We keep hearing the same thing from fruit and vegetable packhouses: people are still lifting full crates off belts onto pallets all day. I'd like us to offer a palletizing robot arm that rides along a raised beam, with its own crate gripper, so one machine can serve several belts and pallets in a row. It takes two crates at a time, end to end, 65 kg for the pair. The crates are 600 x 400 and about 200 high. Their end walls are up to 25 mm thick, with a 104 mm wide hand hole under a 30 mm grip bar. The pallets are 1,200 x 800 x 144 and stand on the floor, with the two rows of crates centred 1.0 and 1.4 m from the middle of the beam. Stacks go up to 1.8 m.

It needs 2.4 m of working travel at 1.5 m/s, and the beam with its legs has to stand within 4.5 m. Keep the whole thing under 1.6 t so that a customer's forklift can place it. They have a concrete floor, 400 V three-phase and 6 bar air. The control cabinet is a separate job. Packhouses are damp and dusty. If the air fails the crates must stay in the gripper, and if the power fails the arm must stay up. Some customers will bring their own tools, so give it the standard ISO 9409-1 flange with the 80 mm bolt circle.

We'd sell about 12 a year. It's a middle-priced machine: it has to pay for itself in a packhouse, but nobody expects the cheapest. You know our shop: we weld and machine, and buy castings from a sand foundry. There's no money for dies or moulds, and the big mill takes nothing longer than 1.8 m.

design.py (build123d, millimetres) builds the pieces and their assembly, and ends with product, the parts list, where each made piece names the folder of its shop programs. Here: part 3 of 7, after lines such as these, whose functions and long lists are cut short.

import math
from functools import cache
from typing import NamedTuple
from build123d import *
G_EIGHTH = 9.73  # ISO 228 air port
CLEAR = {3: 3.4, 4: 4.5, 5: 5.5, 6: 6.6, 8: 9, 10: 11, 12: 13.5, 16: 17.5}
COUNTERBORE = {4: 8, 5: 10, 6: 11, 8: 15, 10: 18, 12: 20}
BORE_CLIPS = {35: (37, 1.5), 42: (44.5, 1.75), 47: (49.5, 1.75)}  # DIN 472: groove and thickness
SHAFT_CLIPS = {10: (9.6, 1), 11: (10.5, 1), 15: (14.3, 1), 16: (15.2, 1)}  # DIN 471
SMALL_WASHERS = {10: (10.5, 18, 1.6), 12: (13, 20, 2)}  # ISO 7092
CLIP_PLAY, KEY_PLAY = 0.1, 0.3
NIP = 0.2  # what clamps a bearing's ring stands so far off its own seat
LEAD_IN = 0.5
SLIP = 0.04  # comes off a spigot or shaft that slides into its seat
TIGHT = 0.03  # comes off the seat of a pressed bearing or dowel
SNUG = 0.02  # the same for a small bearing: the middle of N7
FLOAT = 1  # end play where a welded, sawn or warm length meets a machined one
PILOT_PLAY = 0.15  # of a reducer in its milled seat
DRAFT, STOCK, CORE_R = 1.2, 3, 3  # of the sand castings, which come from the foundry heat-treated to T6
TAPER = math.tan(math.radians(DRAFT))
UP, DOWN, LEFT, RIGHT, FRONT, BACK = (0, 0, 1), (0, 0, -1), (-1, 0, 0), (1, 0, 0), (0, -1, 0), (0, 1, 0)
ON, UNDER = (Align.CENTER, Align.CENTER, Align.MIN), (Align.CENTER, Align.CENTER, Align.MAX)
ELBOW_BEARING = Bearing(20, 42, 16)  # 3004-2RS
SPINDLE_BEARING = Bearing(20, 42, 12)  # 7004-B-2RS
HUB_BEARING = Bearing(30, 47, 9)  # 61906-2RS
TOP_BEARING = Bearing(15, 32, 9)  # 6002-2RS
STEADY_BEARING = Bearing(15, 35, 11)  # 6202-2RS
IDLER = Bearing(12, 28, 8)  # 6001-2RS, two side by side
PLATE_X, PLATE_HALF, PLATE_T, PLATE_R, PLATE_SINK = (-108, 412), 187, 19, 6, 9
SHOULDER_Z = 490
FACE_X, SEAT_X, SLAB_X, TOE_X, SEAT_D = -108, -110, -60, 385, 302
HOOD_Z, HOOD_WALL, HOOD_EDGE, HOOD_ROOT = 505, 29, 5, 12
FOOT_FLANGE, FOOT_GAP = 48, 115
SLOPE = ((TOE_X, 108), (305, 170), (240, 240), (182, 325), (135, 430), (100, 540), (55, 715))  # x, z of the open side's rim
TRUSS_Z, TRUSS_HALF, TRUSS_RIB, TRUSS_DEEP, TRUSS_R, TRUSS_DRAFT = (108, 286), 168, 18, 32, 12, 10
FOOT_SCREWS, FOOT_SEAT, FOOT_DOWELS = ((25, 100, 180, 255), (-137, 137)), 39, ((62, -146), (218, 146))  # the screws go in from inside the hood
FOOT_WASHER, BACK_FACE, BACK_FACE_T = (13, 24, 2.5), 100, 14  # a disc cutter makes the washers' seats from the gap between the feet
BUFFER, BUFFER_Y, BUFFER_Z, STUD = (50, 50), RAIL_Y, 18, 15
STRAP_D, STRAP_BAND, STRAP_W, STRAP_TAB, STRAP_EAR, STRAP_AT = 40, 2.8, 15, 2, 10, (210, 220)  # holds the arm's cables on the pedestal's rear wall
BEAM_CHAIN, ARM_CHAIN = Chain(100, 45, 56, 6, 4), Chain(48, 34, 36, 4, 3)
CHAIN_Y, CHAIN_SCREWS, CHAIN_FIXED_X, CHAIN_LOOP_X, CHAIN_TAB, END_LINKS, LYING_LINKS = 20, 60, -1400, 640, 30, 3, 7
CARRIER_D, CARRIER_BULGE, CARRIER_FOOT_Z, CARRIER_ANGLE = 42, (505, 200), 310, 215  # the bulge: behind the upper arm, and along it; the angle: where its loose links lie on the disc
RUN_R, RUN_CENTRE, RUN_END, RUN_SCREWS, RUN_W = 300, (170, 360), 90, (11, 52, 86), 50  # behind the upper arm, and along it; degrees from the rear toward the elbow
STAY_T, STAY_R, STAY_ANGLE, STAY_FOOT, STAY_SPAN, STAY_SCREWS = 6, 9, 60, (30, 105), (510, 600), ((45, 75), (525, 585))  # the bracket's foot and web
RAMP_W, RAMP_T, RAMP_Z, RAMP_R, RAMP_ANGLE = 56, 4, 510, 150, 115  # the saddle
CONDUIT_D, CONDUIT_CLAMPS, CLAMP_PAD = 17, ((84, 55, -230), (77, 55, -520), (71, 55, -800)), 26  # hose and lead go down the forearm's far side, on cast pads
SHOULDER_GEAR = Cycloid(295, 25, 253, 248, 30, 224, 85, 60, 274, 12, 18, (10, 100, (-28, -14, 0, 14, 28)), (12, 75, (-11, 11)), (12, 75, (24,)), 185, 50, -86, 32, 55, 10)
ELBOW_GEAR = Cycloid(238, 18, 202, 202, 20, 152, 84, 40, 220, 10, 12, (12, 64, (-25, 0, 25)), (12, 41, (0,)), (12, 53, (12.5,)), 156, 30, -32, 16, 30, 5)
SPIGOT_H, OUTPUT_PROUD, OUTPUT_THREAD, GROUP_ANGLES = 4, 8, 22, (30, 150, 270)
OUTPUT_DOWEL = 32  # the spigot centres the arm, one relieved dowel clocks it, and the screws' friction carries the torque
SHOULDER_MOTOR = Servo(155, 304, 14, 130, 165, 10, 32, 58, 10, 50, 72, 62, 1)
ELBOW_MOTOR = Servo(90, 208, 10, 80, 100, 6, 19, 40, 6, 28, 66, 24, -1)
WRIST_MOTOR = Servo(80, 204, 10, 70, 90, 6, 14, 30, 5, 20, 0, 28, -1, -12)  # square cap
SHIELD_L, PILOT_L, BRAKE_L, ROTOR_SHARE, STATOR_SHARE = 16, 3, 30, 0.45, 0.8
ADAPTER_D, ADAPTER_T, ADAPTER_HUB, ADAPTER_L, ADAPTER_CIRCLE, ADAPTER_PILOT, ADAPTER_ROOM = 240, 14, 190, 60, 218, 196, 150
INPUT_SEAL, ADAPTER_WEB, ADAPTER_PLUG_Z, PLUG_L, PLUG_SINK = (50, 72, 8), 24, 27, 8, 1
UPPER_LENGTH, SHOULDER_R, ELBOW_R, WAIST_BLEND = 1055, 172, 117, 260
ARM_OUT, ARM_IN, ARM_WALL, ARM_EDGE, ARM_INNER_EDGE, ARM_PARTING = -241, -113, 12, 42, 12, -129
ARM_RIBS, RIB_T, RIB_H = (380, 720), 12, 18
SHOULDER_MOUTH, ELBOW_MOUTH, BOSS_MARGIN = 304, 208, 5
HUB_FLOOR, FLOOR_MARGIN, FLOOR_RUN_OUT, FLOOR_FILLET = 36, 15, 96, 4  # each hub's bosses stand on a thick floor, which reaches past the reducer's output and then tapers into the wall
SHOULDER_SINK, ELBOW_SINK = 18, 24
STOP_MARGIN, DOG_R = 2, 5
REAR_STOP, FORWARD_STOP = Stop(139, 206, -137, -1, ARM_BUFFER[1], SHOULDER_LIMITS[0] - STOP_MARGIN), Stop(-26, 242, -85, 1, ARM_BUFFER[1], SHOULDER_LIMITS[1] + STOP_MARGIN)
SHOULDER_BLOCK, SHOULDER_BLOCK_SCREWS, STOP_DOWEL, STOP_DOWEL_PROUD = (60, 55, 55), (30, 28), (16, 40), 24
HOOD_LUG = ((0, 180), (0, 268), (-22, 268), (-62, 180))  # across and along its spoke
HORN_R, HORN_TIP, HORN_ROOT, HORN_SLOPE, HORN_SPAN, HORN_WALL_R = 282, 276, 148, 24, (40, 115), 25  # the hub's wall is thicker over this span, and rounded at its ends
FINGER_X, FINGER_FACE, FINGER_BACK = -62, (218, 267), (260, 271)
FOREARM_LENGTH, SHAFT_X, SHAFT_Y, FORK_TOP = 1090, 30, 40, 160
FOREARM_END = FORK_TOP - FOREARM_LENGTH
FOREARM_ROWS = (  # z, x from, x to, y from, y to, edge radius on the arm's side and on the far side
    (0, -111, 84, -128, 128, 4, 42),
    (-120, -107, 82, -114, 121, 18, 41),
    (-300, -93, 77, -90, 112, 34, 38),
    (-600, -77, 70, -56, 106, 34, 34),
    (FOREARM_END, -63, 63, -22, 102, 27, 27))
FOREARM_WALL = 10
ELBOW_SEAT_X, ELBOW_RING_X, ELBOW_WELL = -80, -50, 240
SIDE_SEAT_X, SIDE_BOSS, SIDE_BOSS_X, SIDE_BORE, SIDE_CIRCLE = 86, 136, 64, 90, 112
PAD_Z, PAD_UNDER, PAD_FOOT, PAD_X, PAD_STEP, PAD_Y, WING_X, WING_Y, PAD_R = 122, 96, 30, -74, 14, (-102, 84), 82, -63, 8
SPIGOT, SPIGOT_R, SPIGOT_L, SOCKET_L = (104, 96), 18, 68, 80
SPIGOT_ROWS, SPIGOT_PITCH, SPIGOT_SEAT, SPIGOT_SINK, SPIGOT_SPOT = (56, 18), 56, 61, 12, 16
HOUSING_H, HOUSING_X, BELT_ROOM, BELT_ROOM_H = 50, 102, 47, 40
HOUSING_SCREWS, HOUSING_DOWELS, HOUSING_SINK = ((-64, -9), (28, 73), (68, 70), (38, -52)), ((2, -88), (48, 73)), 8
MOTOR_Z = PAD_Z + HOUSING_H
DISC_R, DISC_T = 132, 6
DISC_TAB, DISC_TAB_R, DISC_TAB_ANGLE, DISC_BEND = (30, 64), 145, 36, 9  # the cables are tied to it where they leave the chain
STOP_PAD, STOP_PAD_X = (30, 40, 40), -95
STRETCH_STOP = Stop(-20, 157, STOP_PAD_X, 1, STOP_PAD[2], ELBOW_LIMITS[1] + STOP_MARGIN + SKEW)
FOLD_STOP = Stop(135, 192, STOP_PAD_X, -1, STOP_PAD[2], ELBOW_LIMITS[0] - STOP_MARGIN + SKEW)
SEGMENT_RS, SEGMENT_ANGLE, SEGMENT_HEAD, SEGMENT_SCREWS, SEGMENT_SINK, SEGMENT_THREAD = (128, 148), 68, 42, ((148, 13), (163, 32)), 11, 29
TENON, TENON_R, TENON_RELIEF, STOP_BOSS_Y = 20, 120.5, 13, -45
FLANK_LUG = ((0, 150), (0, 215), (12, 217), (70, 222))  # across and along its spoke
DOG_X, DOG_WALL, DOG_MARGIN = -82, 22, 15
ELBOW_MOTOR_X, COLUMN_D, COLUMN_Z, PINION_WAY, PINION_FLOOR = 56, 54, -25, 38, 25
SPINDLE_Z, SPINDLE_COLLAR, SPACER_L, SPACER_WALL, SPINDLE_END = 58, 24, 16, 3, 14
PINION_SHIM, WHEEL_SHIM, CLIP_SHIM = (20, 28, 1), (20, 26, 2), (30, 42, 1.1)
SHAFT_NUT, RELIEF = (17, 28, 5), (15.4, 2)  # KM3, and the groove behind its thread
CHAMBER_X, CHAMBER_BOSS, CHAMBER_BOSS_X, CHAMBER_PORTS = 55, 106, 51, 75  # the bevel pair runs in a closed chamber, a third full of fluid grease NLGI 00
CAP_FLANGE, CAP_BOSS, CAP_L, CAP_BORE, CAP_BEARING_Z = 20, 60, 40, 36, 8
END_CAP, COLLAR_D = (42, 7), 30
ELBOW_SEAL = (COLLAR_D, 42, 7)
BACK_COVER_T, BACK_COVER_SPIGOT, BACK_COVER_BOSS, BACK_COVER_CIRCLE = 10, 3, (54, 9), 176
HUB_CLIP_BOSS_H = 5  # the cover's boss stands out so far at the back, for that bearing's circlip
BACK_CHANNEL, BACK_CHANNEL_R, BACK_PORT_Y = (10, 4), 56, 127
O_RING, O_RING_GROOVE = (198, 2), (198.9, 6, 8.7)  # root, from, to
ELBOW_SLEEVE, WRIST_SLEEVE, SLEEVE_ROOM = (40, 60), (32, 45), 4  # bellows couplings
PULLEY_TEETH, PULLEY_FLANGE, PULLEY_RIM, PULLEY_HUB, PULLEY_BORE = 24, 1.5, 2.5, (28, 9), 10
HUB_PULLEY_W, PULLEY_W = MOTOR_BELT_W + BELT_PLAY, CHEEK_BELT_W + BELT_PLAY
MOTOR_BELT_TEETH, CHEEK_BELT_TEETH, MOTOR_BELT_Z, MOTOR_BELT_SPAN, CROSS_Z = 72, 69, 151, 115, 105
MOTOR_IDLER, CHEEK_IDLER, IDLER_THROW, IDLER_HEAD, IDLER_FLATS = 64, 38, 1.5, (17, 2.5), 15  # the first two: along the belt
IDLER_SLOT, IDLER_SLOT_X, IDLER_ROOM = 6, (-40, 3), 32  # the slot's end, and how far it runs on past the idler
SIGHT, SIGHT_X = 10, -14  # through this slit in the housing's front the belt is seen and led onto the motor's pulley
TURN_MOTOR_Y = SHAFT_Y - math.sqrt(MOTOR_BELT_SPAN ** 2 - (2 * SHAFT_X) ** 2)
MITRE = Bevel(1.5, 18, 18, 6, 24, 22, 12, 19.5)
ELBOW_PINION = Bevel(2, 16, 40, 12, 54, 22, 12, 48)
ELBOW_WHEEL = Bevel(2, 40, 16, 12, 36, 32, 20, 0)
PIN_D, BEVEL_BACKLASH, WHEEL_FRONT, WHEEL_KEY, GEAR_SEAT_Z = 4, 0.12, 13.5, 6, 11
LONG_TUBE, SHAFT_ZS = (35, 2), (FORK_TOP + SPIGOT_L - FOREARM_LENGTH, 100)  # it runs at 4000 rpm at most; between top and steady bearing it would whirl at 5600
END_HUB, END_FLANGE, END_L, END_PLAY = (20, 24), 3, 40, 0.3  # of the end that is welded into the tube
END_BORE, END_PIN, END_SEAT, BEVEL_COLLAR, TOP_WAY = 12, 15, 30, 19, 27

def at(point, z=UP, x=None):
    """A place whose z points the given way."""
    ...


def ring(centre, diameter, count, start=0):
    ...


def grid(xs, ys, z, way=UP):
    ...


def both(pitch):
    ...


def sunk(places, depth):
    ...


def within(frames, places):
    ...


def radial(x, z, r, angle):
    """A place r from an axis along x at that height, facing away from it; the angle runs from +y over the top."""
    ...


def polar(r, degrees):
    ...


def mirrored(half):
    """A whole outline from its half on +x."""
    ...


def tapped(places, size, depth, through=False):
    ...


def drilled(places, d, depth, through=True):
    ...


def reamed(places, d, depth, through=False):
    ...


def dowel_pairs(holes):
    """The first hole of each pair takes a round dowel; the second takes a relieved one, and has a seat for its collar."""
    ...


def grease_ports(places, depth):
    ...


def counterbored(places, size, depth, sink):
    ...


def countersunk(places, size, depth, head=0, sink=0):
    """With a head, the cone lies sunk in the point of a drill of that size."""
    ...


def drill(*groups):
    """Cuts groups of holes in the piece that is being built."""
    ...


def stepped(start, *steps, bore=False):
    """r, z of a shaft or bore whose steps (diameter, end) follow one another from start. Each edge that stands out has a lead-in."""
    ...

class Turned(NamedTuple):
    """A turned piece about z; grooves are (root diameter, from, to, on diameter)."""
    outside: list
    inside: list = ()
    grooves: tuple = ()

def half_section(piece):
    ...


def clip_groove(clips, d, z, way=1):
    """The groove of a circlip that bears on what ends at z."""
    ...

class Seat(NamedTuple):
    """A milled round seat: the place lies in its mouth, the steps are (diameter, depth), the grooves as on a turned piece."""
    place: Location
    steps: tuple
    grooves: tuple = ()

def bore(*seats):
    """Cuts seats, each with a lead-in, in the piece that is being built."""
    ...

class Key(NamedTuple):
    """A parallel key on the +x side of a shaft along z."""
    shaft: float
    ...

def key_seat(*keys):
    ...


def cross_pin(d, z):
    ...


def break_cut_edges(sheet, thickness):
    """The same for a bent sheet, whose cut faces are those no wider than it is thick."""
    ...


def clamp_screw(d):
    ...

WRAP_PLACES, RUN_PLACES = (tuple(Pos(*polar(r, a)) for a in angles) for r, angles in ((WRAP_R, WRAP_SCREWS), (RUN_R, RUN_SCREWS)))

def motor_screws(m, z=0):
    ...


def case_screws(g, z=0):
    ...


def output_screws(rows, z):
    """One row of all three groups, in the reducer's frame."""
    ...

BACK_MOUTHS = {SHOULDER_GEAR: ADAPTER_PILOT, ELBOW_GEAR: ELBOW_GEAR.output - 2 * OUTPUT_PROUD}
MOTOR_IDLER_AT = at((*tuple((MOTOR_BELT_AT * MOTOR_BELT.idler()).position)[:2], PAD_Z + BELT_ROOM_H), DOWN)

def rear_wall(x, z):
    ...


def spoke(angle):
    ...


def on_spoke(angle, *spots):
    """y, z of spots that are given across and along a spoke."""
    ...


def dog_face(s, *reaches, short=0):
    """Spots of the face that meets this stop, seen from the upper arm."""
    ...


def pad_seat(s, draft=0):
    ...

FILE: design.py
def cast_lug(corners, root, face, tip):
    """It narrows along x from root to tip, and has these corners at x = face."""
    with BuildPart() as lug:
        with BuildSketch(Plane.YZ.offset(root)) as outline:
            Polygon(*corners, align=None)
            offset(amount=abs(face - root) * TAPER, kind=Kind.INTERSECTION)
            fillet(outline.vertices(), DOG_R)
        extrude(amount=tip - root, taper=DRAFT)
    return lug.part


SHOULDER_AXIS = Pos(0, 0, SHOULDER_Z)
SHOULDER_STOP_AT = SHOULDER_AXIS * spoke(REAR_STOP.angle) * at((FACE_X, SHOULDER_BLOCK[1] / 2, REAR_STOP.reach), LEFT)
BUFFER_SEATS = SHOULDER_AXIS * pad_seat(REAR_STOP), SHOULDER_AXIS * pad_seat(FORWARD_STOP, DRAFT)
SHOULDER_STOP_HOLES = {
    "screws": counterbored(grid(*map(both, SHOULDER_BLOCK_SCREWS), SHOULDER_BLOCK[2]), 12, SHOULDER_BLOCK[2], 13),
    "dowel": reamed([at((0, 0, 0), DOWN)], STOP_DOWEL[0] - TIGHT, STOP_DOWEL[1] - STOP_DOWEL_PROUD),
    "buffer": tapped([SHOULDER_STOP_AT.inverse() * BUFFER_SEATS[0]], 10, STUD + 3)}


def make_shoulder_stop():
    with BuildPart() as block:
        Box(*SHOULDER_BLOCK, align=ON)
        drill(*SHOULDER_STOP_HOLES.values())
    return block.part


def make_stop_pad():
    with BuildPart() as pad:
        Box(*STOP_PAD, align=ON)
    return pad.part


SHOULDER_SEAT = at((SEAT_X, 0, SHOULDER_Z), LEFT)
PEDESTAL_BORE = Seat(SHOULDER_SEAT, ((SHOULDER_GEAR.pilot, SLAB_X - SEAT_X + HOOD_ROOT),))
DISC_X = SIDE_SEAT_X + CAP_FLANGE
ARM_CHAIN_X = DISC_X + DISC_T
CHAIN_WALL, STRAP_WALL = rear_wall(ARM_CHAIN_X + ARM_CHAIN.width / 2, CARRIER_FOOT_Z), rear_wall(*STRAP_AT) * Rot(0, 0, 90)
PEDESTAL_HOLES = {
    "reducer": tapped(within(SHOULDER_SEAT, case_screws(SHOULDER_GEAR)), SHOULDER_GEAR.screw, 28),
    "buffer": tapped([at((FACE_X, BUFFER_Y, BUFFER_Z), LEFT)], 10, STUD + 3),
    "arm buffer": tapped(BUFFER_SEATS[1:], 10, STUD + 3),
    "stop": tapped(within(SHOULDER_STOP_AT, grid(*map(both, SHOULDER_BLOCK_SCREWS), 0)), 12, 26),
    "stop dowel": reamed([SHOULDER_STOP_AT], STOP_DOWEL[0], STOP_DOWEL_PROUD + 2),
    "foot": drilled(grid(*FOOT_SCREWS, 0, DOWN), CLEAR[12], FOOT_SEAT),
    "dowels": reamed([at((*p, 0), DOWN) for p in FOOT_DOWELS], 12, 20),
    "arm chain": tapped(within(CHAIN_WALL, grid(both(CHAIN_SCREWS / 3), [0], 0)), 5, 11),
    "clamp": tapped([STRAP_WALL * clamp_screw(STRAP_D)], 6, 10)}
PEDESTAL_TOOLING = drilled(ring(at((FACE_X, 0, SHOULDER_Z), LEFT), SEAT_D + 24, 4, 45), CLEAR[6], SLAB_X - FACE_X)  # behind the arm, for the fixture's bolts
SEAT_CUTS = [(x, y - math.copysign((BACK_FACE - FOOT_WASHER[1]) / 2 - 2 * FLOAT, y)) for x in FOOT_SCREWS[0] for y in FOOT_SCREWS[1]]
ADAPTER = Turned(stepped(-SPIGOT_H, (ADAPTER_PILOT - SLIP, 0), (ADAPTER_D, ADAPTER_T), (ADAPTER_HUB, ADAPTER_L)),
                 stepped(-SPIGOT_H, (ADAPTER_ROOM, ADAPTER_L - ADAPTER_WEB), (INPUT_SEAL[1] - 8, ADAPTER_L - PILOT_L - 1 - INPUT_SEAL[2]), (INPUT_SEAL[1], ADAPTER_L - PILOT_L - 1), (SHOULDER_MOTOR.pilot, ADAPTER_L), bore=True))
ADAPTER_HOLES = drilled(ring(Pos(0, 0, ADAPTER_T), ADAPTER_CIRCLE, 6), CLEAR[8], ADAPTER_T), tapped(motor_screws(SHOULDER_MOTOR, ADAPTER_L), SHOULDER_MOTOR.screw, 19)
ADAPTER_PORTS = grease_ports(within(ring(Pos(0, 0, ADAPTER_PLUG_Z), ADAPTER_HUB, 2, 30), [at((0, 0, 0), RIGHT)]), (ADAPTER_HUB - ADAPTER_ROOM) / 2 + 1)  # fill and drain


def arch(half, bottom):
    with BuildSketch(Plane.YZ.offset(SLAB_X)) as outline:
        with Locations((0, HOOD_Z)):
            Circle(half)
        Polygon((-half, bottom), (half, bottom), (half, HOOD_Z), (-half, HOOD_Z), align=None)
    return outline.sketch


@cache
def pedestal_casting():
    """As cast, with stock under the foot and in the reducer's seat; it is drawn from the sand along x."""
    depth, inner = TOE_X - SLAB_X, PLATE_HALF - HOOD_WALL
    skirt = -STOCK - depth * TAPER
    low, high = TRUSS_Z
    rib = TRUSS_RIB * math.hypot(TRUSS_HALF, high - low) / (high - low)
    with BuildSketch(Plane.YZ.offset(SLAB_X)) as room:
        add(arch(inner, FOOT_FLANGE).moved(Plane.YZ.offset(SLAB_X).location.inverse()))
        Polygon(*mirrored([(FOOT_GAP, 2 * skirt), (FOOT_GAP, FOOT_FLANGE)]), align=None)
        fillet([v for v in room.vertices() if abs(v.Y - FOOT_FLANGE) < 1], HOOD_ROOT)
    with BuildPart() as pedestal:
        extrude(arch(PLATE_HALF, skirt), depth + 1, taper=DRAFT)
        with BuildSketch(Plane.XZ):
            with BuildLine():
                Polyline(SLOPE[0], (TOE_X, 2 * skirt), (SLAB_X, 2 * skirt), (SLAB_X, SLOPE[-1][1]), SLOPE[-1])
                Spline(*SLOPE)
            make_face()
        extrude(amount=2 * PLATE_HALF, both=True, mode=Mode.INTERSECT)
        fillet([e for e in pedestal.edges() if e.center().X > SLOPE[-1][0] and e.center().Z > SLOPE[0][1] + 1 and e.geom_type == GeomType.BSPLINE], HOOD_EDGE)
        extrude(room.sketch, depth + 1, taper=-DRAFT, mode=Mode.SUBTRACT)
        extrude(arch(PLATE_HALF, skirt), FACE_X - SLAB_X, taper=DRAFT)
        fillet([e for e in pedestal.faces().sort_by(Axis.X)[0].edges() if e.center().Z > 0], HOOD_EDGE)
        with Locations(SHOULDER_AXIS):
            add(cast_lug(on_spoke(FORWARD_STOP.angle, *HOOD_LUG), SLAB_X, FORWARD_STOP.x, FACE_X))
        with BuildSketch(Plane.YZ.offset(FACE_X)) as truss:  # three pockets leave two ribs that meet under the shoulder
            Polygon(*mirrored([(TRUSS_HALF - rib / 2, low), (0, high - rib / 2 * (high - low) / TRUSS_HALF)]), align=None)
            Polygon((TRUSS_HALF, low + rib / 2), (TRUSS_HALF, high), (rib / 2, high), align=None)
            mirror(about=Plane.YZ)
            fillet(truss.vertices(), TRUSS_R)
        extrude(amount=TRUSS_DEEP, taper=TRUSS_DRAFT, mode=Mode.SUBTRACT)
        with Locations(SHOULDER_SEAT * Pos(0, 0, SEAT_X - FACE_X)):
            Cone(SEAT_D / 2 + 1, SEAT_D / 2, FACE_X - SEAT_X + STOCK, align=ON)
        with Locations(SHOULDER_SEAT * Pos(0, 0, STOCK)):
            Cone(SHOULDER_GEAR.pilot / 2 - STOCK - 2, SHOULDER_GEAR.pilot / 2 - STOCK, SLAB_X - SEAT_X + STOCK, align=UNDER, mode=Mode.SUBTRACT)
    return pedestal.part


def make_pedestal():
    with BuildPart() as pedestal:
        add(pedestal_casting())
        split(bisect_by=Plane.XY)
        split(bisect_by=Plane.YZ.offset(SEAT_X))
        with BuildSketch(*(Plane.XY.offset(FOOT_SEAT).shift_origin((*p, FOOT_SEAT)) for p in SEAT_CUTS)):  # the washers' seats
            Circle(BACK_FACE / 2)
        extrude(amount=BACK_FACE_T, mode=Mode.SUBTRACT)
        bore(PEDESTAL_BORE)
        drill(*PEDESTAL_HOLES.values(), PEDESTAL_TOOLING)
    return pedestal.part


RAMP_HOLES = drilled(grid(both(CHAIN_SCREWS / 3), [0], RAMP_T), CLEAR[5], RAMP_T)

def make_chain_saddle():
    """It lies on the pedestal's rear wall, under the chain's foot; y points down."""
    rise = RAMP_Z - CARRIER_FOOT_Z
    with BuildPart() as saddle:
        with Locations((0, -rise)):
            Box(RAMP_W, rise + CHAIN_TAB / 2, RAMP_T, align=(Align.CENTER, Align.MIN, Align.MIN))
        revolve(saddle.faces().sort_by(Axis.Y)[0], Axis((0, -rise, -RAMP_R), RIGHT), RAMP_ANGLE)
        break_cut_edges(saddle, RAMP_T)
        drill(RAMP_HOLES)
    return saddle.part


def make_motor_adapter():
    with BuildPart() as adapter:
        revolve(half_section(ADAPTER), Axis.Z)
        drill(*ADAPTER_HOLES, ADAPTER_PORTS)
    return adapter.part


# ---------------------------------------------------------------- upper arm
ARM_ENDS = (  # reducer, its place, the mouth that takes it, depth of the screw heads
    (SHOULDER_GEAR, at((SEAT_X, 0, 0), LEFT), SHOULDER_MOUTH, SHOULDER_SINK),
    (ELBOW_GEAR, at((ELBOW_SEAT_X, 0, UPPER_LENGTH), LEFT), ELBOW_MOUTH, ELBOW_SINK))
ARM_HOLES = [counterbored(within(place, output_screws(rows, place.position.X - ARM_OUT)), rows[0], place.position.X - g.output_z - ARM_OUT, sink)._replace(head=SMALL_WASHERS[rows[0]][1] + 1)
             for g, place, _, sink in ARM_ENDS for rows in (g.outer, g.inner)]
ARM_DOWELS = reamed([p * Rot(180, 0, 0) for g, place, _, _ in ARM_ENDS for p in within(place, output_screws(g.dowel, g.output_z)[:1])], SHOULDER_GEAR.dowel[0], OUTPUT_DOWEL / 2 + 2)
ARM_SEATS = [seat for g, place, mouth, _ in ARM_ENDS for seat in (
    Seat(at((ARM_IN, 0, place.position.Z), RIGHT), ((mouth, ARM_IN - place.position.X + g.output_z),)),
    Seat(at((place.position.X - g.output_z, 0, place.position.Z), RIGHT), ((g.spigot, SPIGOT_H + 1),)))]


STAY_AT, STAY_H = at((ARM_IN, 0, 0), RIGHT, BACK), ARM_CHAIN_X - ARM_IN
STAY_KNEE, STAY_SETBACK = STAY_FOOT[1] + (STAY_H - STAY_T) / math.tan(math.radians(STAY_ANGLE)), math.tan(math.radians(STAY_ANGLE / 2))
STAY_HOLES = drilled(grid(*STAY_SCREWS, STAY_T), CLEAR[6], STAY_T)
RUN_THREADS = tapped(within(Pos(*RUN_CENTRE, STAY_H), RUN_PLACES), 5, STAY_T, through=True)
STAY_THREADS = tapped(within(STAY_AT, sunk(STAY_HOLES.places, STAY_T)), 6, ARM_WALL, through=True)
HORN = [*on_spoke(HORN_SPAN[0], (0, HORN_ROOT)), *dog_face(FORWARD_STOP, HORN_TIP - DOG_R), *dog_face(REAR_STOP, HORN_TIP, HORN_ROOT)]
FINGER = [*dog_face(FORWARD_STOP, *FINGER_FACE), *dog_face(REAR_STOP, *reversed(FINGER_BACK), short=2)]
DOG = [(y, UPPER_LENGTH + z) for s in (STRETCH_STOP, FOLD_STOP) for y, z in dog_face(s, *(s.reach + s.way * v for v in both(STOP_PAD[1] + DOG_R)))]


@cache
def upper_arm_body(wall=0):
    """The outside, or with a wall the room inside it."""
    with BuildSketch(Plane.YZ.offset(ARM_PARTING)) as outline:
        Circle(SHOULDER_R - wall)
        with Locations((0, UPPER_LENGTH)):
            Circle(ELBOW_R - wall)
        Rectangle(2 * (ELBOW_R - wall), UPPER_LENGTH, align=(Align.CENTER, Align.MIN))
        fillet([v for v in outline.vertices() if 1 < v.Y < SHOULDER_R], WAIST_BLEND + wall)
    with BuildPart() as body:
        extrude(outline.sketch, ARM_OUT + wall - ARM_PARTING, taper=DRAFT)
        extrude(outline.sketch, ARM_IN - wall - ARM_PARTING, taper=DRAFT)
        fillet(body.faces().sort_by(Axis.X)[0].edges(), ARM_EDGE - wall)
        fillet(body.faces().sort_by(Axis.X)[-1].edges(), max(ARM_INNER_EDGE - wall, CORE_R))
    return body.part


@cache
def upper_arm_outside():
    """As cast, with the horn and its finger for the shoulder's stops, and the dog for the elbow's."""
    rise = ARM_PARTING - ARM_OUT - ARM_EDGE
    with BuildPart() as outside:
        add(cast_lug(HORN, ARM_PARTING, ARM_PARTING, ARM_PARTING - rise))
        with Locations(at((ARM_PARTING, 0, 0), LEFT)):
            Cone(HORN_R, HORN_R - rise / math.tan(math.radians(HORN_SLOPE)), rise, align=ON, mode=Mode.INTERSECT)
        add(cast_lug(HORN, ARM_PARTING, ARM_PARTING, ARM_IN))
        add(cast_lug(FINGER, ARM_PARTING, FORWARD_STOP.x, FINGER_X))
        add(cast_lug(DOG, ARM_PARTING, STOP_PAD_X, DOG_X))
        add(upper_arm_body())
    return outside.part


@cache
def upper_arm_core():
    """The room inside, with its ribs, the hubs' floors, the bosses of the screw groups, and both mouths as cast."""
    with BuildPart() as core:
        add(upper_arm_body(ARM_WALL))
        for g, place, _, _ in ARM_ENDS:
            with Locations(at((ARM_OUT + ARM_WALL, 0, place.position.Z), RIGHT)):
                Cone(g.output / 2 + FLOOR_MARGIN + FLOOR_RUN_OUT, g.output / 2 + FLOOR_MARGIN, HUB_FLOOR - ARM_WALL, align=ON, mode=Mode.SUBTRACT)
            fillet(core.edges(Select.NEW), FLOOR_FILLET)
        with BuildSketch(*(Plane.XY.offset(z) for z in ARM_RIBS)):
            with Locations(((ARM_IN + ARM_OUT) / 2, 0)):
                Rectangle(ARM_IN - ARM_OUT, 2 * ELBOW_R)
                RectangleRounded(ARM_IN - ARM_OUT - 2 * (ARM_WALL + RIB_H), 2 * (ELBOW_R - ARM_WALL - RIB_H), ARM_EDGE - ARM_WALL, mode=Mode.SUBTRACT)
        extrude(amount=RIB_T / 2, both=True, mode=Mode.SUBTRACT)
        with BuildSketch(Plane.YZ.offset(ARM_IN)):  # under the dog
            Polygon(*DOG, align=None)
            offset(amount=DOG_MARGIN)
        extrude(amount=-DOG_WALL, mode=Mode.SUBTRACT)
        with BuildSketch(Plane.YZ.offset(ARM_IN)) as backing:  # under the horn
            Polygon((0, 0), *(p for angle in HORN_SPAN for p in on_spoke(angle, (0, HORN_R))), align=None)
            Circle(SHOULDER_MOUTH / 2 - STOCK, mode=Mode.SUBTRACT)
            fillet([v for v in backing.vertices() if math.hypot(v.X, v.Y) < SHOULDER_R], HORN_WALL_R)
        extrude(amount=ARM_OUT - ARM_IN, mode=Mode.SUBTRACT)
        for g, place, mouth, _ in ARM_ENDS:
            with BuildSketch(Plane(place).offset(g.output_z - STOCK)) as boss:
                Circle(g.spigot / 2 + 2 * BOSS_MARGIN)
                with PolarLocations(0, 3, GROUP_ANGLES[0] + 180):
                    size, radius, angles = g.outer
                    SlotArc(Edge.make_circle(radius, start_angle=angles[0], end_angle=angles[-1]), COUNTERBORE[size] + 2 * BOSS_MARGIN)
                    Polygon((0, 0), polar(radius, angles[0] - BOSS_MARGIN), (radius, 0), polar(radius, angles[-1] + BOSS_MARGIN), align=None)
                fillet([v for v in boss.vertices() if math.hypot(v.X, v.Y) < g.spigot / 2 + 2 * BOSS_MARGIN + 1], BOSS_MARGIN)
            extrude(amount=ARM_IN - ARM_OUT, mode=Mode.SUBTRACT)
            with Locations(at((ARM_IN, 0, place.position.Z), LEFT)):
                Cylinder(mouth / 2 - STOCK, 2 * ARM_WALL, align=ON)
        floors = [f for f in core.faces().filter_by(Plane.YZ) if abs(f.center().X - ARM_OUT - HUB_FLOOR) < 1]
        fillet([e for f in floors for foot in f.inner_wires() for e in foot.edges()], FLOOR_FILLET)
    return core.part


def make_upper_arm():
    with BuildPart() as arm:
        add(upper_arm_outside())
        add(upper_arm_core(), mode=Mode.SUBTRACT)
        bore(*ARM_SEATS)
        drill(*ARM_HOLES, ARM_DOWELS, STAY_THREADS)
        bore(*(Seat(p, ((g.head, g.sink),)) for g in ARM_HOLES for p in g.places))  # the counterbores' mouths get their lead-in
    return arm.part


def stay_outline(start):
    """A strip from start, and the arc that carries the chain."""
    with BuildSketch() as outline:
        with Locations(RUN_CENTRE):
            Circle(RUN_R)
        with Locations((start, STAY_SPAN[0])):
            Rectangle(RUN_CENTRE[0] + RUN_R - start, STAY_SPAN[1] - STAY_SPAN[0], align=Align.MIN, mode=Mode.INTERSECT)
        with Locations((start, STAY_SPAN[0])):
            Rectangle(STAY_KNEE + RUN_W - start, STAY_SPAN[1] - STAY_SPAN[0], align=Align.MIN)
        with Locations(RUN_CENTRE):
            SlotArc(Edge.make_circle(RUN_R, start_angle=RUN_SCREWS[0], end_angle=RUN_SCREWS[-1]), RUN_W)
    return outline.sketch


def make_arm_chain_bracket():
    """x runs to the rear and y along the upper arm, from whose inner face it rises to the chain."""
    (toe, heel), shift, flat = STAY_FOOT, STAY_T * STAY_SETBACK, STAY_KNEE + STAY_R * STAY_SETBACK
    outer, inner = ((heel, 0), (STAY_KNEE - shift, STAY_H)), ((heel - shift, STAY_T), (STAY_KNEE, STAY_H - STAY_T))
    with BuildPart() as bracket:
        with BuildSketch(Plane.XZ.offset(-STAY_SPAN[1])) as section:
            Polygon((toe, 0), outer[0], inner[1], (flat + STAY_T, STAY_H - STAY_T), (flat + STAY_T, STAY_H), outer[1], inner[0], (toe, STAY_T), align=None)
            for corners, r in ((outer, STAY_R + STAY_T), (inner, STAY_R)):
                fillet([section.vertices().sort_by_distance(p)[0] for p in corners], r)
        extrude(amount=STAY_SPAN[1] - STAY_SPAN[0])
        extrude(Pos(0, 0, STAY_H) * stay_outline(flat + STAY_T), -STAY_T)
        break_cut_edges(bracket, STAY_T)
        drill(STAY_HOLES, RUN_THREADS)
    return bracket.part


# ---------------------------------------------------------------- forearm and its motor housing
ELBOW_SEAT, SIDE_SEAT = at((ELBOW_SEAT_X, 0, 0), LEFT), at((SIDE_SEAT_X, 0, 0), RIGHT)
LEVEL_SHAFT_AT, TURN_SHAFT_AT, TURN_MOTOR_AT, ELBOW_MOTOR_AT = (-SHAFT_X, SHAFT_Y), (SHAFT_X, SHAFT_Y), (-SHAFT_X, TURN_MOTOR_Y), (ELBOW_MOTOR_X, 0)
ARM_SIDE_X, SPINDLE_ZS = FOREARM_ROWS[0][1], (SPINDLE_Z, SPINDLE_Z + SPINDLE_BEARING.width + SPACER_L)
SPINDLE_TOP, BACK_COVER_X = SPINDLE_ZS[1] + SPINDLE_BEARING.width, ELBOW_SEAT_X + ELBOW_GEAR.pilot_l


def shimmed_groove(z):
    """Over a bearing that ends at z; the shim holds the circlip against the groove's far flank."""
    return clip_groove(BORE_CLIPS, CLIP_SHIM[1], z + CLIP_SHIM[2] - CLIP_PLAY)


FOREARM_SEATS = {
    "well": Seat(at((ARM_SIDE_X, 0, 0), LEFT), ((ELBOW_WELL, ELBOW_SEAT_X - ARM_SIDE_X),)),
    "reducer": Seat(ELBOW_SEAT, ((ELBOW_GEAR.pilot, ELBOW_RING_X - ELBOW_SEAT_X),)),
    "cap": Seat(SIDE_SEAT, ((SIDE_BORE, SIDE_SEAT_X - CHAMBER_X), (ELBOW_SEAL[1], SIDE_SEAT_X - CHAMBER_X + ELBOW_SEAL[2]), (COLLAR_D + 2, SIDE_SEAT_X - ELBOW_MOTOR_X + COLUMN_D / 2 + FLOAT))),
    "pinion": Seat(Pos(*ELBOW_MOTOR_AT, PAD_Z), ((ELBOW_SLEEVE[0] + SLEEVE_ROOM, PAD_Z - SPINDLE_TOP - 6), (SPINDLE_BEARING.outside, PAD_Z - SPINDLE_Z), (PINION_WAY, PAD_Z - PINION_FLOOR)), (shimmed_groove(SPINDLE_TOP - PAD_Z),)),
    "level shaft": Seat(Pos(*LEVEL_SHAFT_AT, PAD_Z), ((TOP_BEARING.outside - SNUG, TOP_BEARING.width), (TOP_WAY, PAD_Z - PAD_UNDER))),
    "turn shaft": Seat(Pos(*TURN_SHAFT_AT, PAD_Z), ((TOP_BEARING.outside - SNUG, TOP_BEARING.width), (TOP_WAY, PAD_Z - PAD_UNDER)))}


def spigot_screws(across, deep):
    """Round the wrist's spigot, in the fork's frame: the upper row, then the lower."""
    faces = [[at((x, way * deep, FORK_TOP + z), (0, way, 0)) for way in (-1, 1) for x in both(SPIGOT_PITCH)] for z in SPIGOT_ROWS]
    return faces[0] + [at((way * across, y, FORK_TOP + SPIGOT_ROWS[0]), (way, 0, 0)) for way in (-1, 1) for y in both(SPIGOT_PITCH)] + faces[1]


FORK_AT, CLAMPS_AT = Pos(0, SHAFT_Y, -FOREARM_LENGTH), [at(p, RIGHT, FRONT) for p in CONDUIT_CLAMPS]
FOREARM_HOLES = {
    "reducer": tapped(within(ELBOW_SEAT, case_screws(ELBOW_GEAR)), ELBOW_GEAR.screw, 20),
    "cap": tapped(ring(SIDE_SEAT, SIDE_CIRCLE, 6, 30), 6, 16),
    "housing": tapped([Pos(*p, PAD_Z) for p in HOUSING_SCREWS], 8, 15)._replace(depth=18),  # short, for a bottoming tap: one of them stands over the reducer's seat
    "dowels": reamed([Pos(*p, PAD_Z) for p in HOUSING_DOWELS], 8 - TIGHT, 12),
    "grease": grease_ports([radial(BACK_COVER_X, 0, BACK_PORT_Y, angle) for angle in (180, 0)], BACK_PORT_Y - ELBOW_GEAR.pilot / 2 + 1),  # fill and drain
    "conduit": tapped(within(CLAMPS_AT, [clamp_screw(CONDUIT_D)]), 6, 10),
    "spigot": countersunk(within(FORK_AT, spigot_screws(SPIGOT_SEAT + SPIGOT_SINK, SPIGOT_SEAT + SPIGOT_SINK)), 6, SPIGOT_SEAT + SPIGOT_SINK - SPIGOT[1] / 2 + 1, SPIGOT_SPOT, SPIGOT_SINK)}
FOREARM_TOOLING = drilled([at((FOREARM_ROWS[0][2], y, 0), RIGHT) for y in both(SIDE_BOSS + 24)], CLEAR[6], FOREARM_WALL + 1)  # behind the disc, for the fixture's bolts


def drafted_section(z, x0, x1, y0, y1, r0, r1):
    """Widest at the parting, x = 0."""
    with BuildSketch(Plane.XY.offset(z)) as section:
        Polygon((x0, y0 - x0 * TAPER), (0, y0), (x1, y0 + x1 * TAPER), (x1, y1 - x1 * TAPER), (0, y1), (x0, y1 + x0 * TAPER), align=None)
        fillet([v for v in section.vertices() if v.X < -1], r0)
        fillet([v for v in section.vertices() if v.X > 1], r1)
    return section.sketch


@cache
def forearm_body(wall=0):
    """The outside, or with a wall the room inside it."""
    sections = [drafted_section(z, x0 + wall, x1 - wall, y0 + wall, y1 - wall, max(r0 - wall, 4), r1 - wall) for z, x0, x1, y0, y1, r0, r1 in FOREARM_ROWS]
    half = sections[0].face().split(Plane.XZ)
    with BuildPart() as body:
        loft(sections)
        revolve(half, Axis((0, 0, 0), LEFT), 180)
    return body.part


def pad_outline(z, right, lean=0):
    """Under the motors: the wrist motors stand left of the step, the elbow motor on the wing."""
    front, rear = PAD_Y
    with BuildSketch(Plane.XY.offset(z)) as outline:
        Polygon((PAD_X, front - PAD_X * lean), (0, front), (PAD_STEP, front + PAD_STEP * lean), (PAD_STEP, WING_Y), (right, WING_Y + right * lean), (right, rear - right * lean), (0, rear), (PAD_X, rear + PAD_X * lean), align=None)
        fillet([v for v in outline.vertices() if abs(v.X) > 1], PAD_R + 1)
    return outline.sketch


@cache
def forearm_outside():
    """As cast, with stock on the pad, the cap's seat, the gear chamber and the wrist end."""
    with BuildPart() as outside:
        add(forearm_body())
        extrude(pad_outline(PAD_FOOT, WING_X, TAPER), PAD_Z + 2 * STOCK + 2 - PAD_FOOT)
        with BuildSketch(Plane.XZ):  # draft on the pad's stock
            Polygon((PAD_X, PAD_Z + 2 * STOCK + 1 + PAD_X * TAPER), (0, PAD_Z + 2 * STOCK + 1), (WING_X, PAD_Z + 2 * STOCK + 1 - WING_X * TAPER), (WING_X, MOTOR_Z), (PAD_X, MOTOR_Z), align=None)
        extrude(amount=ELBOW_WELL / 2, both=True, mode=Mode.SUBTRACT)
        with Locations(at((SIDE_BOSS_X, 0, 0), RIGHT)):
            Cone(SIDE_BOSS / 2 + 1, SIDE_BOSS / 2, SIDE_SEAT_X + STOCK - SIDE_BOSS_X, align=ON)
        with Locations(at((CHAMBER_X + STOCK, 0, 0), RIGHT)):
            Cone(SIDE_BORE / 2 - STOCK - 1, SIDE_BORE / 2 - STOCK, SIDE_SEAT_X - CHAMBER_X, align=ON, mode=Mode.SUBTRACT)
        with Locations(*FOREARM_HOLES["conduit"].places):
            Cone(CLAMP_PAD / 2 + 1, CLAMP_PAD / 2, FOREARM_WALL, align=UNDER)
        add(cast_lug(on_spoke(FOLD_STOP.angle, *FLANK_LUG), 0, STOP_PAD_X, STOP_PAD_X - STOP_PAD[0] / 2))
        extrude(drafted_section(*FOREARM_ROWS[-1]), -STOCK)
    return outside.part


def socket_as_cast(z):
    x, y = SPIGOT[0] / 2 - STOCK, SPIGOT[1] / 2 - STOCK
    return drafted_section(z, -x, x, SHAFT_Y - y, SHAFT_Y + y, SPIGOT_R, SPIGOT_R)


@cache
def forearm_core():
    """The room inside, with the reducer's ring, the gear chamber's wall, the pinion's column, and both mouths as cast."""
    with BuildPart() as core:
        add(forearm_body(FOREARM_WALL))
        split(bisect_by=Plane.XY.offset(PAD_UNDER), keep=Keep.BOTTOM)
        split(bisect_by=Plane.XY.offset(FOREARM_END + SOCKET_L))
        with Locations(at((ELBOW_RING_X, 0, 0), LEFT)):
            Cylinder(ELBOW_WELL / 2 + FOREARM_WALL, ELBOW_RING_X - ARM_SIDE_X, align=ON, mode=Mode.SUBTRACT)
        with Locations(at((SIDE_BOSS_X, 0, 0), RIGHT)):
            Cylinder(SIDE_BOSS / 2, SIDE_SEAT_X - SIDE_BOSS_X, align=ON, mode=Mode.SUBTRACT)
        with Locations(at((CHAMBER_BOSS_X, 0, 0), RIGHT)):
            Cylinder(CHAMBER_BOSS / 2, SIDE_SEAT_X - CHAMBER_BOSS_X, align=ON, mode=Mode.SUBTRACT)
        with BuildSketch(Plane.XY.offset(COLUMN_Z)):
            with Locations((ELBOW_MOTOR_X + COLUMN_D / 2, 0)):
                SlotCenterToCenter(COLUMN_D, COLUMN_D)
        extrude(amount=PAD_Z - COLUMN_Z, mode=Mode.SUBTRACT)
        with Locations(at((ELBOW_RING_X, 0, 0), LEFT)):
            Cylinder(ELBOW_GEAR.pilot / 2 - STOCK, ELBOW_RING_X - ARM_SIDE_X, align=ON)
        with Locations(at((ELBOW_SEAT_X - STOCK, 0, 0), LEFT)):
            Cylinder(ELBOW_WELL / 2 - STOCK, ELBOW_SEAT_X - ARM_SIDE_X, align=ON)
        extrude(socket_as_cast(FOREARM_END - STOCK), SOCKET_L + STOCK)
    return core.part


ELBOW_STOP_AT = spoke(STRETCH_STOP.angle) * at((ELBOW_SEAT_X, 0, 0), RIGHT)
ELBOW_STOP_HOLES = counterbored([at((*p, -STOP_PAD[0]), DOWN) for p in SEGMENT_SCREWS], 10, STOP_PAD[0], SEGMENT_SINK)
SEGMENT_THREADS = within(ELBOW_STOP_AT, sunk(ELBOW_STOP_HOLES.places, STOP_PAD[0]))


def tenon_notch():
    with BuildSketch(Plane(ELBOW_STOP_AT)) as notch:
        with Locations((TENON_R, TENON / 2)):
            SlotOverall(3 * TENON, TENON)
    return notch.sketch


def segment_outline():
    """x runs along the pad's seat, and y away from the pad; the tenon takes the blow, and the screws keep it from tipping."""
    (inner, outer), top = SEGMENT_RS, STRETCH_STOP.reach + STOP_PAD[1] / 2
    touch = math.degrees(math.atan2(SEGMENT_HEAD, top) + math.acos(outer / math.hypot(top, SEGMENT_HEAD)))
    with BuildSketch() as outline:
        Circle(outer)
        Polygon((0, 0), (top, 0), (top, SEGMENT_HEAD), polar(outer, touch), align=None)
        Circle(inner, mode=Mode.SUBTRACT)
        Rectangle(outer, TENON - SLIP, align=Align.MIN)
        Circle(TENON_R, mode=Mode.SUBTRACT)
        Polygon((0, 0), (2 * top, 0), polar(2 * top, SEGMENT_ANGLE), align=None, mode=Mode.INTERSECT)
        with Locations((math.sqrt(inner ** 2 - TENON ** 2), TENON - SLIP + TENON_RELIEF / 2)):  # for the cutter
            Circle(TENON_RELIEF / 2, mode=Mode.SUBTRACT)
    return outline.sketch


def make_elbow_stop():
    with BuildPart() as segment:
        extrude(segment_outline(), -STOP_PAD[0])
        drill(ELBOW_STOP_HOLES)
    return segment.part


def make_forearm():
    with BuildPart() as arm:
        add(forearm_outside())
        add(forearm_core(), mode=Mode.SUBTRACT)
        with Locations((PAD_X - 1, 0, PAD_Z)):
            Box(ELBOW_WELL, ELBOW_WELL, HOUSING_H, align=(Align.MIN, Align.CENTER, Align.MIN), mode=Mode.SUBTRACT)
        split(bisect_by=Plane.YZ.offset(SIDE_SEAT_X), keep=Keep.BOTTOM)
        split(bisect_by=Plane.XY.offset(FOREARM_END))
        with BuildSketch(Plane.XY.offset(FOREARM_END)):
            with Locations((0, SHAFT_Y)):
                RectangleRounded(*SPIGOT, SPIGOT_R)
        extrude(amount=SPIGOT_L + 1, mode=Mode.SUBTRACT)
        bore(*FOREARM_SEATS.values())
        extrude(tenon_notch(), ARM_SIDE_X - ELBOW_SEAT_X, mode=Mode.SUBTRACT)
        drill(*FOREARM_HOLES.values(), FOREARM_TOOLING)
    return arm.part


MOTORS_AT = ((WRIST_MOTOR, LEVEL_SHAFT_AT, WRIST_SLEEVE[0] + SLEEVE_ROOM), (WRIST_MOTOR, TURN_MOTOR_AT, BELT_ROOM), (ELBOW_MOTOR, ELBOW_MOTOR_AT, ELBOW_SLEEVE[0] + SLEEVE_ROOM))
MOTOR_SEATS = [Seat(Pos(*p, MOTOR_Z), ((m.pilot, PILOT_L + 1), (way, HOUSING_H))) for m, p, way in MOTORS_AT]
MOTOR_HOUSING_HOLES = {
    "fixing": counterbored([Pos(*p, MOTOR_Z) for p in HOUSING_SCREWS], 8, HOUSING_H, HOUSING_SINK),
    "motors": tapped([Pos(*p, MOTOR_Z) * s for m, p, _ in MOTORS_AT for s in motor_screws(m)], 6, 13),
    **dowel_pairs(reamed([at((*p, PAD_Z), DOWN) for p in HOUSING_DOWELS], 8, 14)),
    "inner stop": tapped(SEGMENT_THREADS[:1], 10, SEGMENT_THREAD, through=True),
    "outer stop": tapped(SEGMENT_THREADS[1:], 10, SEGMENT_THREAD)}


def idler_slot(z, width, shift=0):
    x, y, _ = MOTOR_IDLER_AT.position
    with BuildSketch(Plane.XY.offset(z)) as slot:
        with Locations(((IDLER_SLOT_X[0] + x + IDLER_SLOT_X[1]) / 2 + shift, y)):
            SlotCenterToCenter(x + IDLER_SLOT_X[1] - IDLER_SLOT_X[0], width)
    return slot.sketch


def belt_room():
    with BuildSketch(Plane.XY.offset(PAD_Z)) as room:
        SlotCenterPoint([(a + b) / 2 for a, b in zip(TURN_MOTOR_AT, TURN_SHAFT_AT)], TURN_SHAFT_AT, BELT_ROOM)
    return room.sketch


def housing_outline():
    """With the boss that carries the elbow's stop."""
    with BuildSketch(Plane.XY.offset(PAD_Z)) as outline:
        add(pad_outline(0, HOUSING_X))
        Polygon((ELBOW_SEAT_X, PAD_Y[0]), (0, PAD_Y[0]), (0, STOP_BOSS_Y + PAD_R), (PAD_X, STOP_BOSS_Y + PAD_R), (ELBOW_SEAT_X, STOP_BOSS_Y), align=None)
        fillet([v for v in outline.vertices() if v.X < PAD_X + 1 and v.Y < 0], PAD_R + 1)
    return outline.sketch


def make_motor_housing():
    with BuildPart() as housing:
        extrude(housing_outline(), HOUSING_H)
        extrude(belt_room() + idler_slot(PAD_Z, IDLER_ROOM), BELT_ROOM_H, mode=Mode.SUBTRACT)
        extrude(idler_slot(PAD_Z, IDLER_SLOT, -IDLER_THROW), HOUSING_H, mode=Mode.SUBTRACT)
        with Locations((SIGHT_X, TURN_MOTOR_Y, PAD_Z)):
            Box(SIGHT, BELT_ROOM, BELT_ROOM_H, align=(Align.CENTER, Align.MAX, Align.MIN), mode=Mode.SUBTRACT)
        bore(*MOTOR_SEATS)
        drill(*MOTOR_HOUSING_HOLES.values())
    return housing.part


IDLER_Z, IDLER_W = SMALL_WASHERS[IDLER.bore][2], 2 * IDLER.width
IDLER_PAIR = [Pos(0, 0, IDLER_Z + IDLER.width), Pos(0, 0, IDLER_Z)]  # the bearing under the bush's head, and the one on the washer
IDLER_TOP = IDLER_Z + IDLER_W + IDLER_HEAD[1]
IDLER_BUSH = Turned(stepped(NIP, (IDLER.bore - SLIP / 2, IDLER_Z + IDLER_W), (IDLER_HEAD[0], IDLER_TOP)))
IDLER_HOLE = countersunk([Pos(-IDLER_THROW, 0, IDLER_TOP)], 5, IDLER_TOP - NIP)


def make_idler_bush():
    """Its screw stands off centre; a spanner on the flats turns it."""
    with BuildPart() as bush:
        revolve(half_section(IDLER_BUSH), Axis.Z)
        Box(IDLER_HEAD[0], IDLER_FLATS, IDLER_TOP, align=ON, mode=Mode.INTERSECT)
        drill(IDLER_HOLE)
    return bush.part


# ---------------------------------------------------------------- elbow drive; z along each shaft
CAP_CLIP_Z = CAP_BEARING_Z + ELBOW_BEARING.width
ELBOW_CAP = Turned(stepped(-SPIGOT_H, (SIDE_BORE - SLIP, 0), (SIDE_BOSS, CAP_FLANGE), (CAP_BOSS, CAP_L)), stepped(-SPIGOT_H, (CAP_BORE, CAP_BEARING_Z), (ELBOW_BEARING.outside, CAP_L), bore=True),
                   (shimmed_groove(CAP_CLIP_Z),))
ELBOW_CAP_HOLES = drilled(ring(Pos(0, 0, CAP_FLANGE), SIDE_CIRCLE, 6, 30), CLEAR[6], CAP_FLANGE)
ELBOW_CAP_PORTS = grease_ports(ring(Pos(0, 0, CAP_FLANGE), CHAMBER_PORTS, 2), CAP_FLANGE + SPIGOT_H)  # fill and drain
DISC_THREADS = tapped(sunk(WRAP_PLACES, -DISC_T), 5, DISC_T, through=True)
INPUT_X = ELBOW_SEAT_X - ELBOW_GEAR.hub_z
CAP_NUT_X, SHAFT_END_X = SIDE_SEAT_X + CAP_CLIP_Z, INPUT_X - ELBOW_GEAR.bore_l + 2


def relief(z):
    """Behind the thread of a nut that bears at z."""
    return RELIEF[0], z - RELIEF[1], z, SHAFT_NUT[0]


ELBOW_SHAFT = Turned(stepped(SHAFT_END_X, (ELBOW_GEAR.bore - SLIP / 2, INPUT_X), (COLLAR_D, ELBOW_MOTOR_X + WHEEL_FRONT), (ELBOW_BEARING.bore, CAP_NUT_X - RELIEF[1]), (SHAFT_NUT[0], CAP_NUT_X + SHAFT_NUT[2] + 2)),
                     grooves=(relief(CAP_NUT_X),))
ELBOW_SHAFT_THREAD = tapped([at((0, 0, SHAFT_END_X), DOWN)], 6, 14)
ELBOW_SHAFT_KEYS = Key(ELBOW_GEAR.bore, ELBOW_GEAR.key, 20, INPUT_X - ELBOW_GEAR.bore_l / 2), Key(ELBOW_WHEEL.bore, WHEEL_KEY, 14, ELBOW_MOTOR_X + (WHEEL_FRONT + ELBOW_WHEEL.back) / 2)
SLEEVE_Z = MOTOR_Z - PILOT_L - LEAD_IN
SLEEVE_FOOT = SLEEVE_Z - ELBOW_SLEEVE[1]
PINION_SHAFT = Turned(stepped(ELBOW_PINION.back - 22, (ELBOW_PINION.bore - SLIP / 2, ELBOW_PINION.back), (SPINDLE_COLLAR, SPINDLE_Z - PINION_SHIM[2]), (SPINDLE_BEARING.bore, SPINDLE_TOP - RELIEF[1]),
                              (SHAFT_NUT[0], SLEEVE_FOOT), (SPINDLE_END - SLIP / 2, MOTOR_Z - ELBOW_MOTOR.shaft_l - 2)), grooves=(relief(SPINDLE_TOP),))
PINION_SHAFT_KEY = Key(SPINDLE_END, 5, 16, SLEEVE_FOOT + 11)
PINION_SHAFT_PIN = cross_pin(ELBOW_PINION.bore, ELBOW_PINION.pin)
INNER_SPACER, OUTER_SPACER = (SPINDLE_BEARING.bore + SLIP, SPINDLE_BEARING.bore + 2 * SPACER_WALL), (SPINDLE_BEARING.outside - 2 * SPACER_WALL, SPINDLE_BEARING.outside - SLIP)
HUB_BEARING_Z, BACK_SEAL_Z, BACK_COVER_TOP = BACK_COVER_T - HUB_BEARING.width, -ELBOW_SEAL[2], BACK_COVER_T + HUB_CLIP_BOSS_H
HUB_SEAT = HUB_BEARING.outside - SNUG
HUB_GROOVE = *clip_groove(BORE_CLIPS, HUB_BEARING.outside, BACK_COVER_T)[:3], HUB_SEAT

BACK_COVER = Turned(stepped(-BACK_COVER_BOSS[1], (BACK_COVER_BOSS[0], -BACK_COVER_SPIGOT), (BACK_MOUTHS[ELBOW_GEAR] - SLIP, 0), (ELBOW_GEAR.pilot - PILOT_PLAY, BACK_COVER_T), (BACK_COVER_BOSS[0], BACK_COVER_TOP)),
                    stepped(-BACK_COVER_BOSS[1], (CAP_BORE, BACK_SEAL_Z), (ELBOW_SEAL[1], HUB_BEARING_Z), (HUB_SEAT, BACK_COVER_TOP), bore=True), ((*O_RING_GROOVE, ELBOW_GEAR.pilot), HUB_GROOVE))
BACK_COVER_HOLES = countersunk(ring(Pos(0, 0, BACK_COVER_T), BACK_COVER_CIRCLE, 6), 6, BACK_COVER_T)


def spacer(inside, outside, stock=0):
    """The pair is ground to one length, which gives the bearings their light preload."""
    return Turned(stepped(-stock, (outside, SPACER_L + stock)), stepped(-stock, (inside, SPACER_L + stock), bore=True))


def make_inner_spacer():
    with BuildPart() as sleeve:
        revolve(half_section(spacer(*INNER_SPACER)), Axis.Z)
    return sleeve.part


def make_outer_spacer():
    with BuildPart() as sleeve:
        revolve(half_section(spacer(*OUTER_SPACER)), Axis.Z)
    return sleeve.part


def back_channels():
    with BuildSketch(Plane.XY.offset(BACK_CHANNEL[1])) as channels:
        with PolarLocations(ELBOW_GEAR.pilot / 2, 2, 90):
            SlotOverall(ELBOW_GEAR.pilot - 2 * BACK_CHANNEL_R, BACK_CHANNEL[0])
    return channels.sketch


def make_reducer_cover():
    with BuildPart() as cover:
        revolve(half_section(BACK_COVER), Axis.Z)
        extrude(back_channels(), -BACK_COVER_T, mode=Mode.SUBTRACT)
        drill(BACK_COVER_HOLES)
    return cover.part


def make_elbow_cap():
    with BuildPart() as cap:
        revolve(half_section(ELBOW_CAP), Axis.Z)
        drill(ELBOW_CAP_HOLES, ELBOW_CAP_PORTS)
    return cap.part


def disc_outline(tab):
    """With its tab lying flat, up to that radius."""
    with BuildSketch() as outline:
        Circle(DISC_R)
        Rectangle(tab, DISC_TAB[0], DISC_TAB_ANGLE, align=(Align.MIN, Align.CENTER))
        Circle(CAP_BOSS / 2 + LEAD_IN, mode=Mode.SUBTRACT)
        SlotCenterToCenter(CHAMBER_PORTS, G_EIGHTH + 3, mode=Mode.SUBTRACT)  # lays both plugs open
        with PolarLocations(SIDE_CIRCLE / 2, 6, 30):
            Circle(CLEAR[6] / 2, mode=Mode.SUBTRACT)
    return outline.sketch


def make_cable_disc():
    root, outer = DISC_TAB_R - DISC_BEND, DISC_TAB_R + DISC_T
    with BuildPart() as disc:
        extrude(disc_outline(root), DISC_T)
        with BuildSketch(Plane.XZ.rotated((0, 0, DISC_TAB_ANGLE))) as tab:
            Polygon((DISC_R - DISC_T, 0), (outer, 0), (outer, DISC_TAB[1]), (DISC_TAB_R, DISC_TAB[1]), (DISC_TAB_R, DISC_T), (DISC_R - DISC_T, DISC_T), align=None)
            fillet(tab.vertices().sort_by_distance((outer, 0))[0], DISC_BEND + DISC_T)
            fillet(tab.vertices().sort_by_distance((DISC_TAB_R, DISC_T))[0], DISC_BEND)
        extrude(amount=DISC_TAB[0] / 2, both=True)
        drill(DISC_THREADS)
    return disc.part


def make_elbow_shaft():
    with BuildPart() as shaft:
        revolve(half_section(ELBOW_SHAFT), Axis.Z)
        key_seat(*ELBOW_SHAFT_KEYS)
        drill(ELBOW_SHAFT_THREAD)
    return shaft.part


def make_pinion_shaft():
    with BuildPart() as shaft:
        revolve(half_section(PINION_SHAFT), Axis.Z)
        key_seat(PINION_SHAFT_KEY)
        drill(PINION_SHAFT_PIN)
    return shaft.part


# ---------------------------------------------------------------- long shafts to the wrist, in the forearm's z
TOP_BEARING_Z, STEADY_Z, APEX_Z = PAD_Z - TOP_BEARING.width, SHAFT_ZS[0] - FLOAT / 2 - STEADY_BEARING.width, CROSS_Z - FOREARM_LENGTH
END_SEAM = END_HUB[1] + END_FLANGE
TUBE_ZS = SHAFT_ZS[0] + END_SEAM, SHAFT_ZS[1] - END_SEAM
SHAFT_END = Turned(stepped(0, END_HUB, (LONG_TUBE[0], END_SEAM), (LONG_TUBE[0] - 2 * LONG_TUBE[1] - END_PLAY, END_L)))
SHAFT_END_BORE = reamed([at((0, 0, 0), DOWN)], END_BORE, END_L, through=True)._replace(cone=END_BORE + 2 * LEAD_IN)
SHAFT_END_PIN, TOP_STUB_PIN = cross_pin(END_HUB[0], END_PIN), cross_pin(END_BORE, SHAFT_ZS[1] - END_PIN)
HUB_Z = MOTOR_BELT_Z - HUB_PULLEY_W / 2 - PULLEY_FLANGE - PULLEY_HUB[1]
TOP_CLIP_Z = PAD_Z + 2 * FLOAT  # a circlip keeps the turn shaft's top bearing in its seat, as the coupling does the level shaft's


def top_stub(shoulder, end, *grooves):
    """It floats in its bearing; the bearing at the wrist holds the shaft endwise."""
    return Turned(stepped(SHAFT_ZS[1] - END_SEAT, (END_BORE - SLIP, SHAFT_ZS[1]), (BEVEL_COLLAR, TOP_BEARING_Z - FLOAT), (TOP_BEARING.bore, shoulder), (WRIST_MOTOR.shaft - SLIP / 2, end)), grooves=grooves)


LEVEL_STUB = top_stub(SLEEVE_Z - WRIST_SLEEVE[1], MOTOR_Z - WRIST_MOTOR.shaft_l - 1)
TURN_STUB = top_stub(HUB_Z, MOTOR_BELT_Z + HUB_PULLEY_W / 2 + 1, clip_groove(SHAFT_CLIPS, TOP_BEARING.bore, TOP_CLIP_Z))
LEVEL_STUB_KEY, TURN_STUB_KEY = Key(WRIST_MOTOR.shaft, WRIST_MOTOR.key, 12, PAD_Z + 10), Key(WRIST_MOTOR.shaft, WRIST_MOTOR.key, 16, HUB_Z + 11)
# the shafts of the mitre gears: z from the apex
MITRE_PIN = cross_pin(MITRE.bore, MITRE.pin)
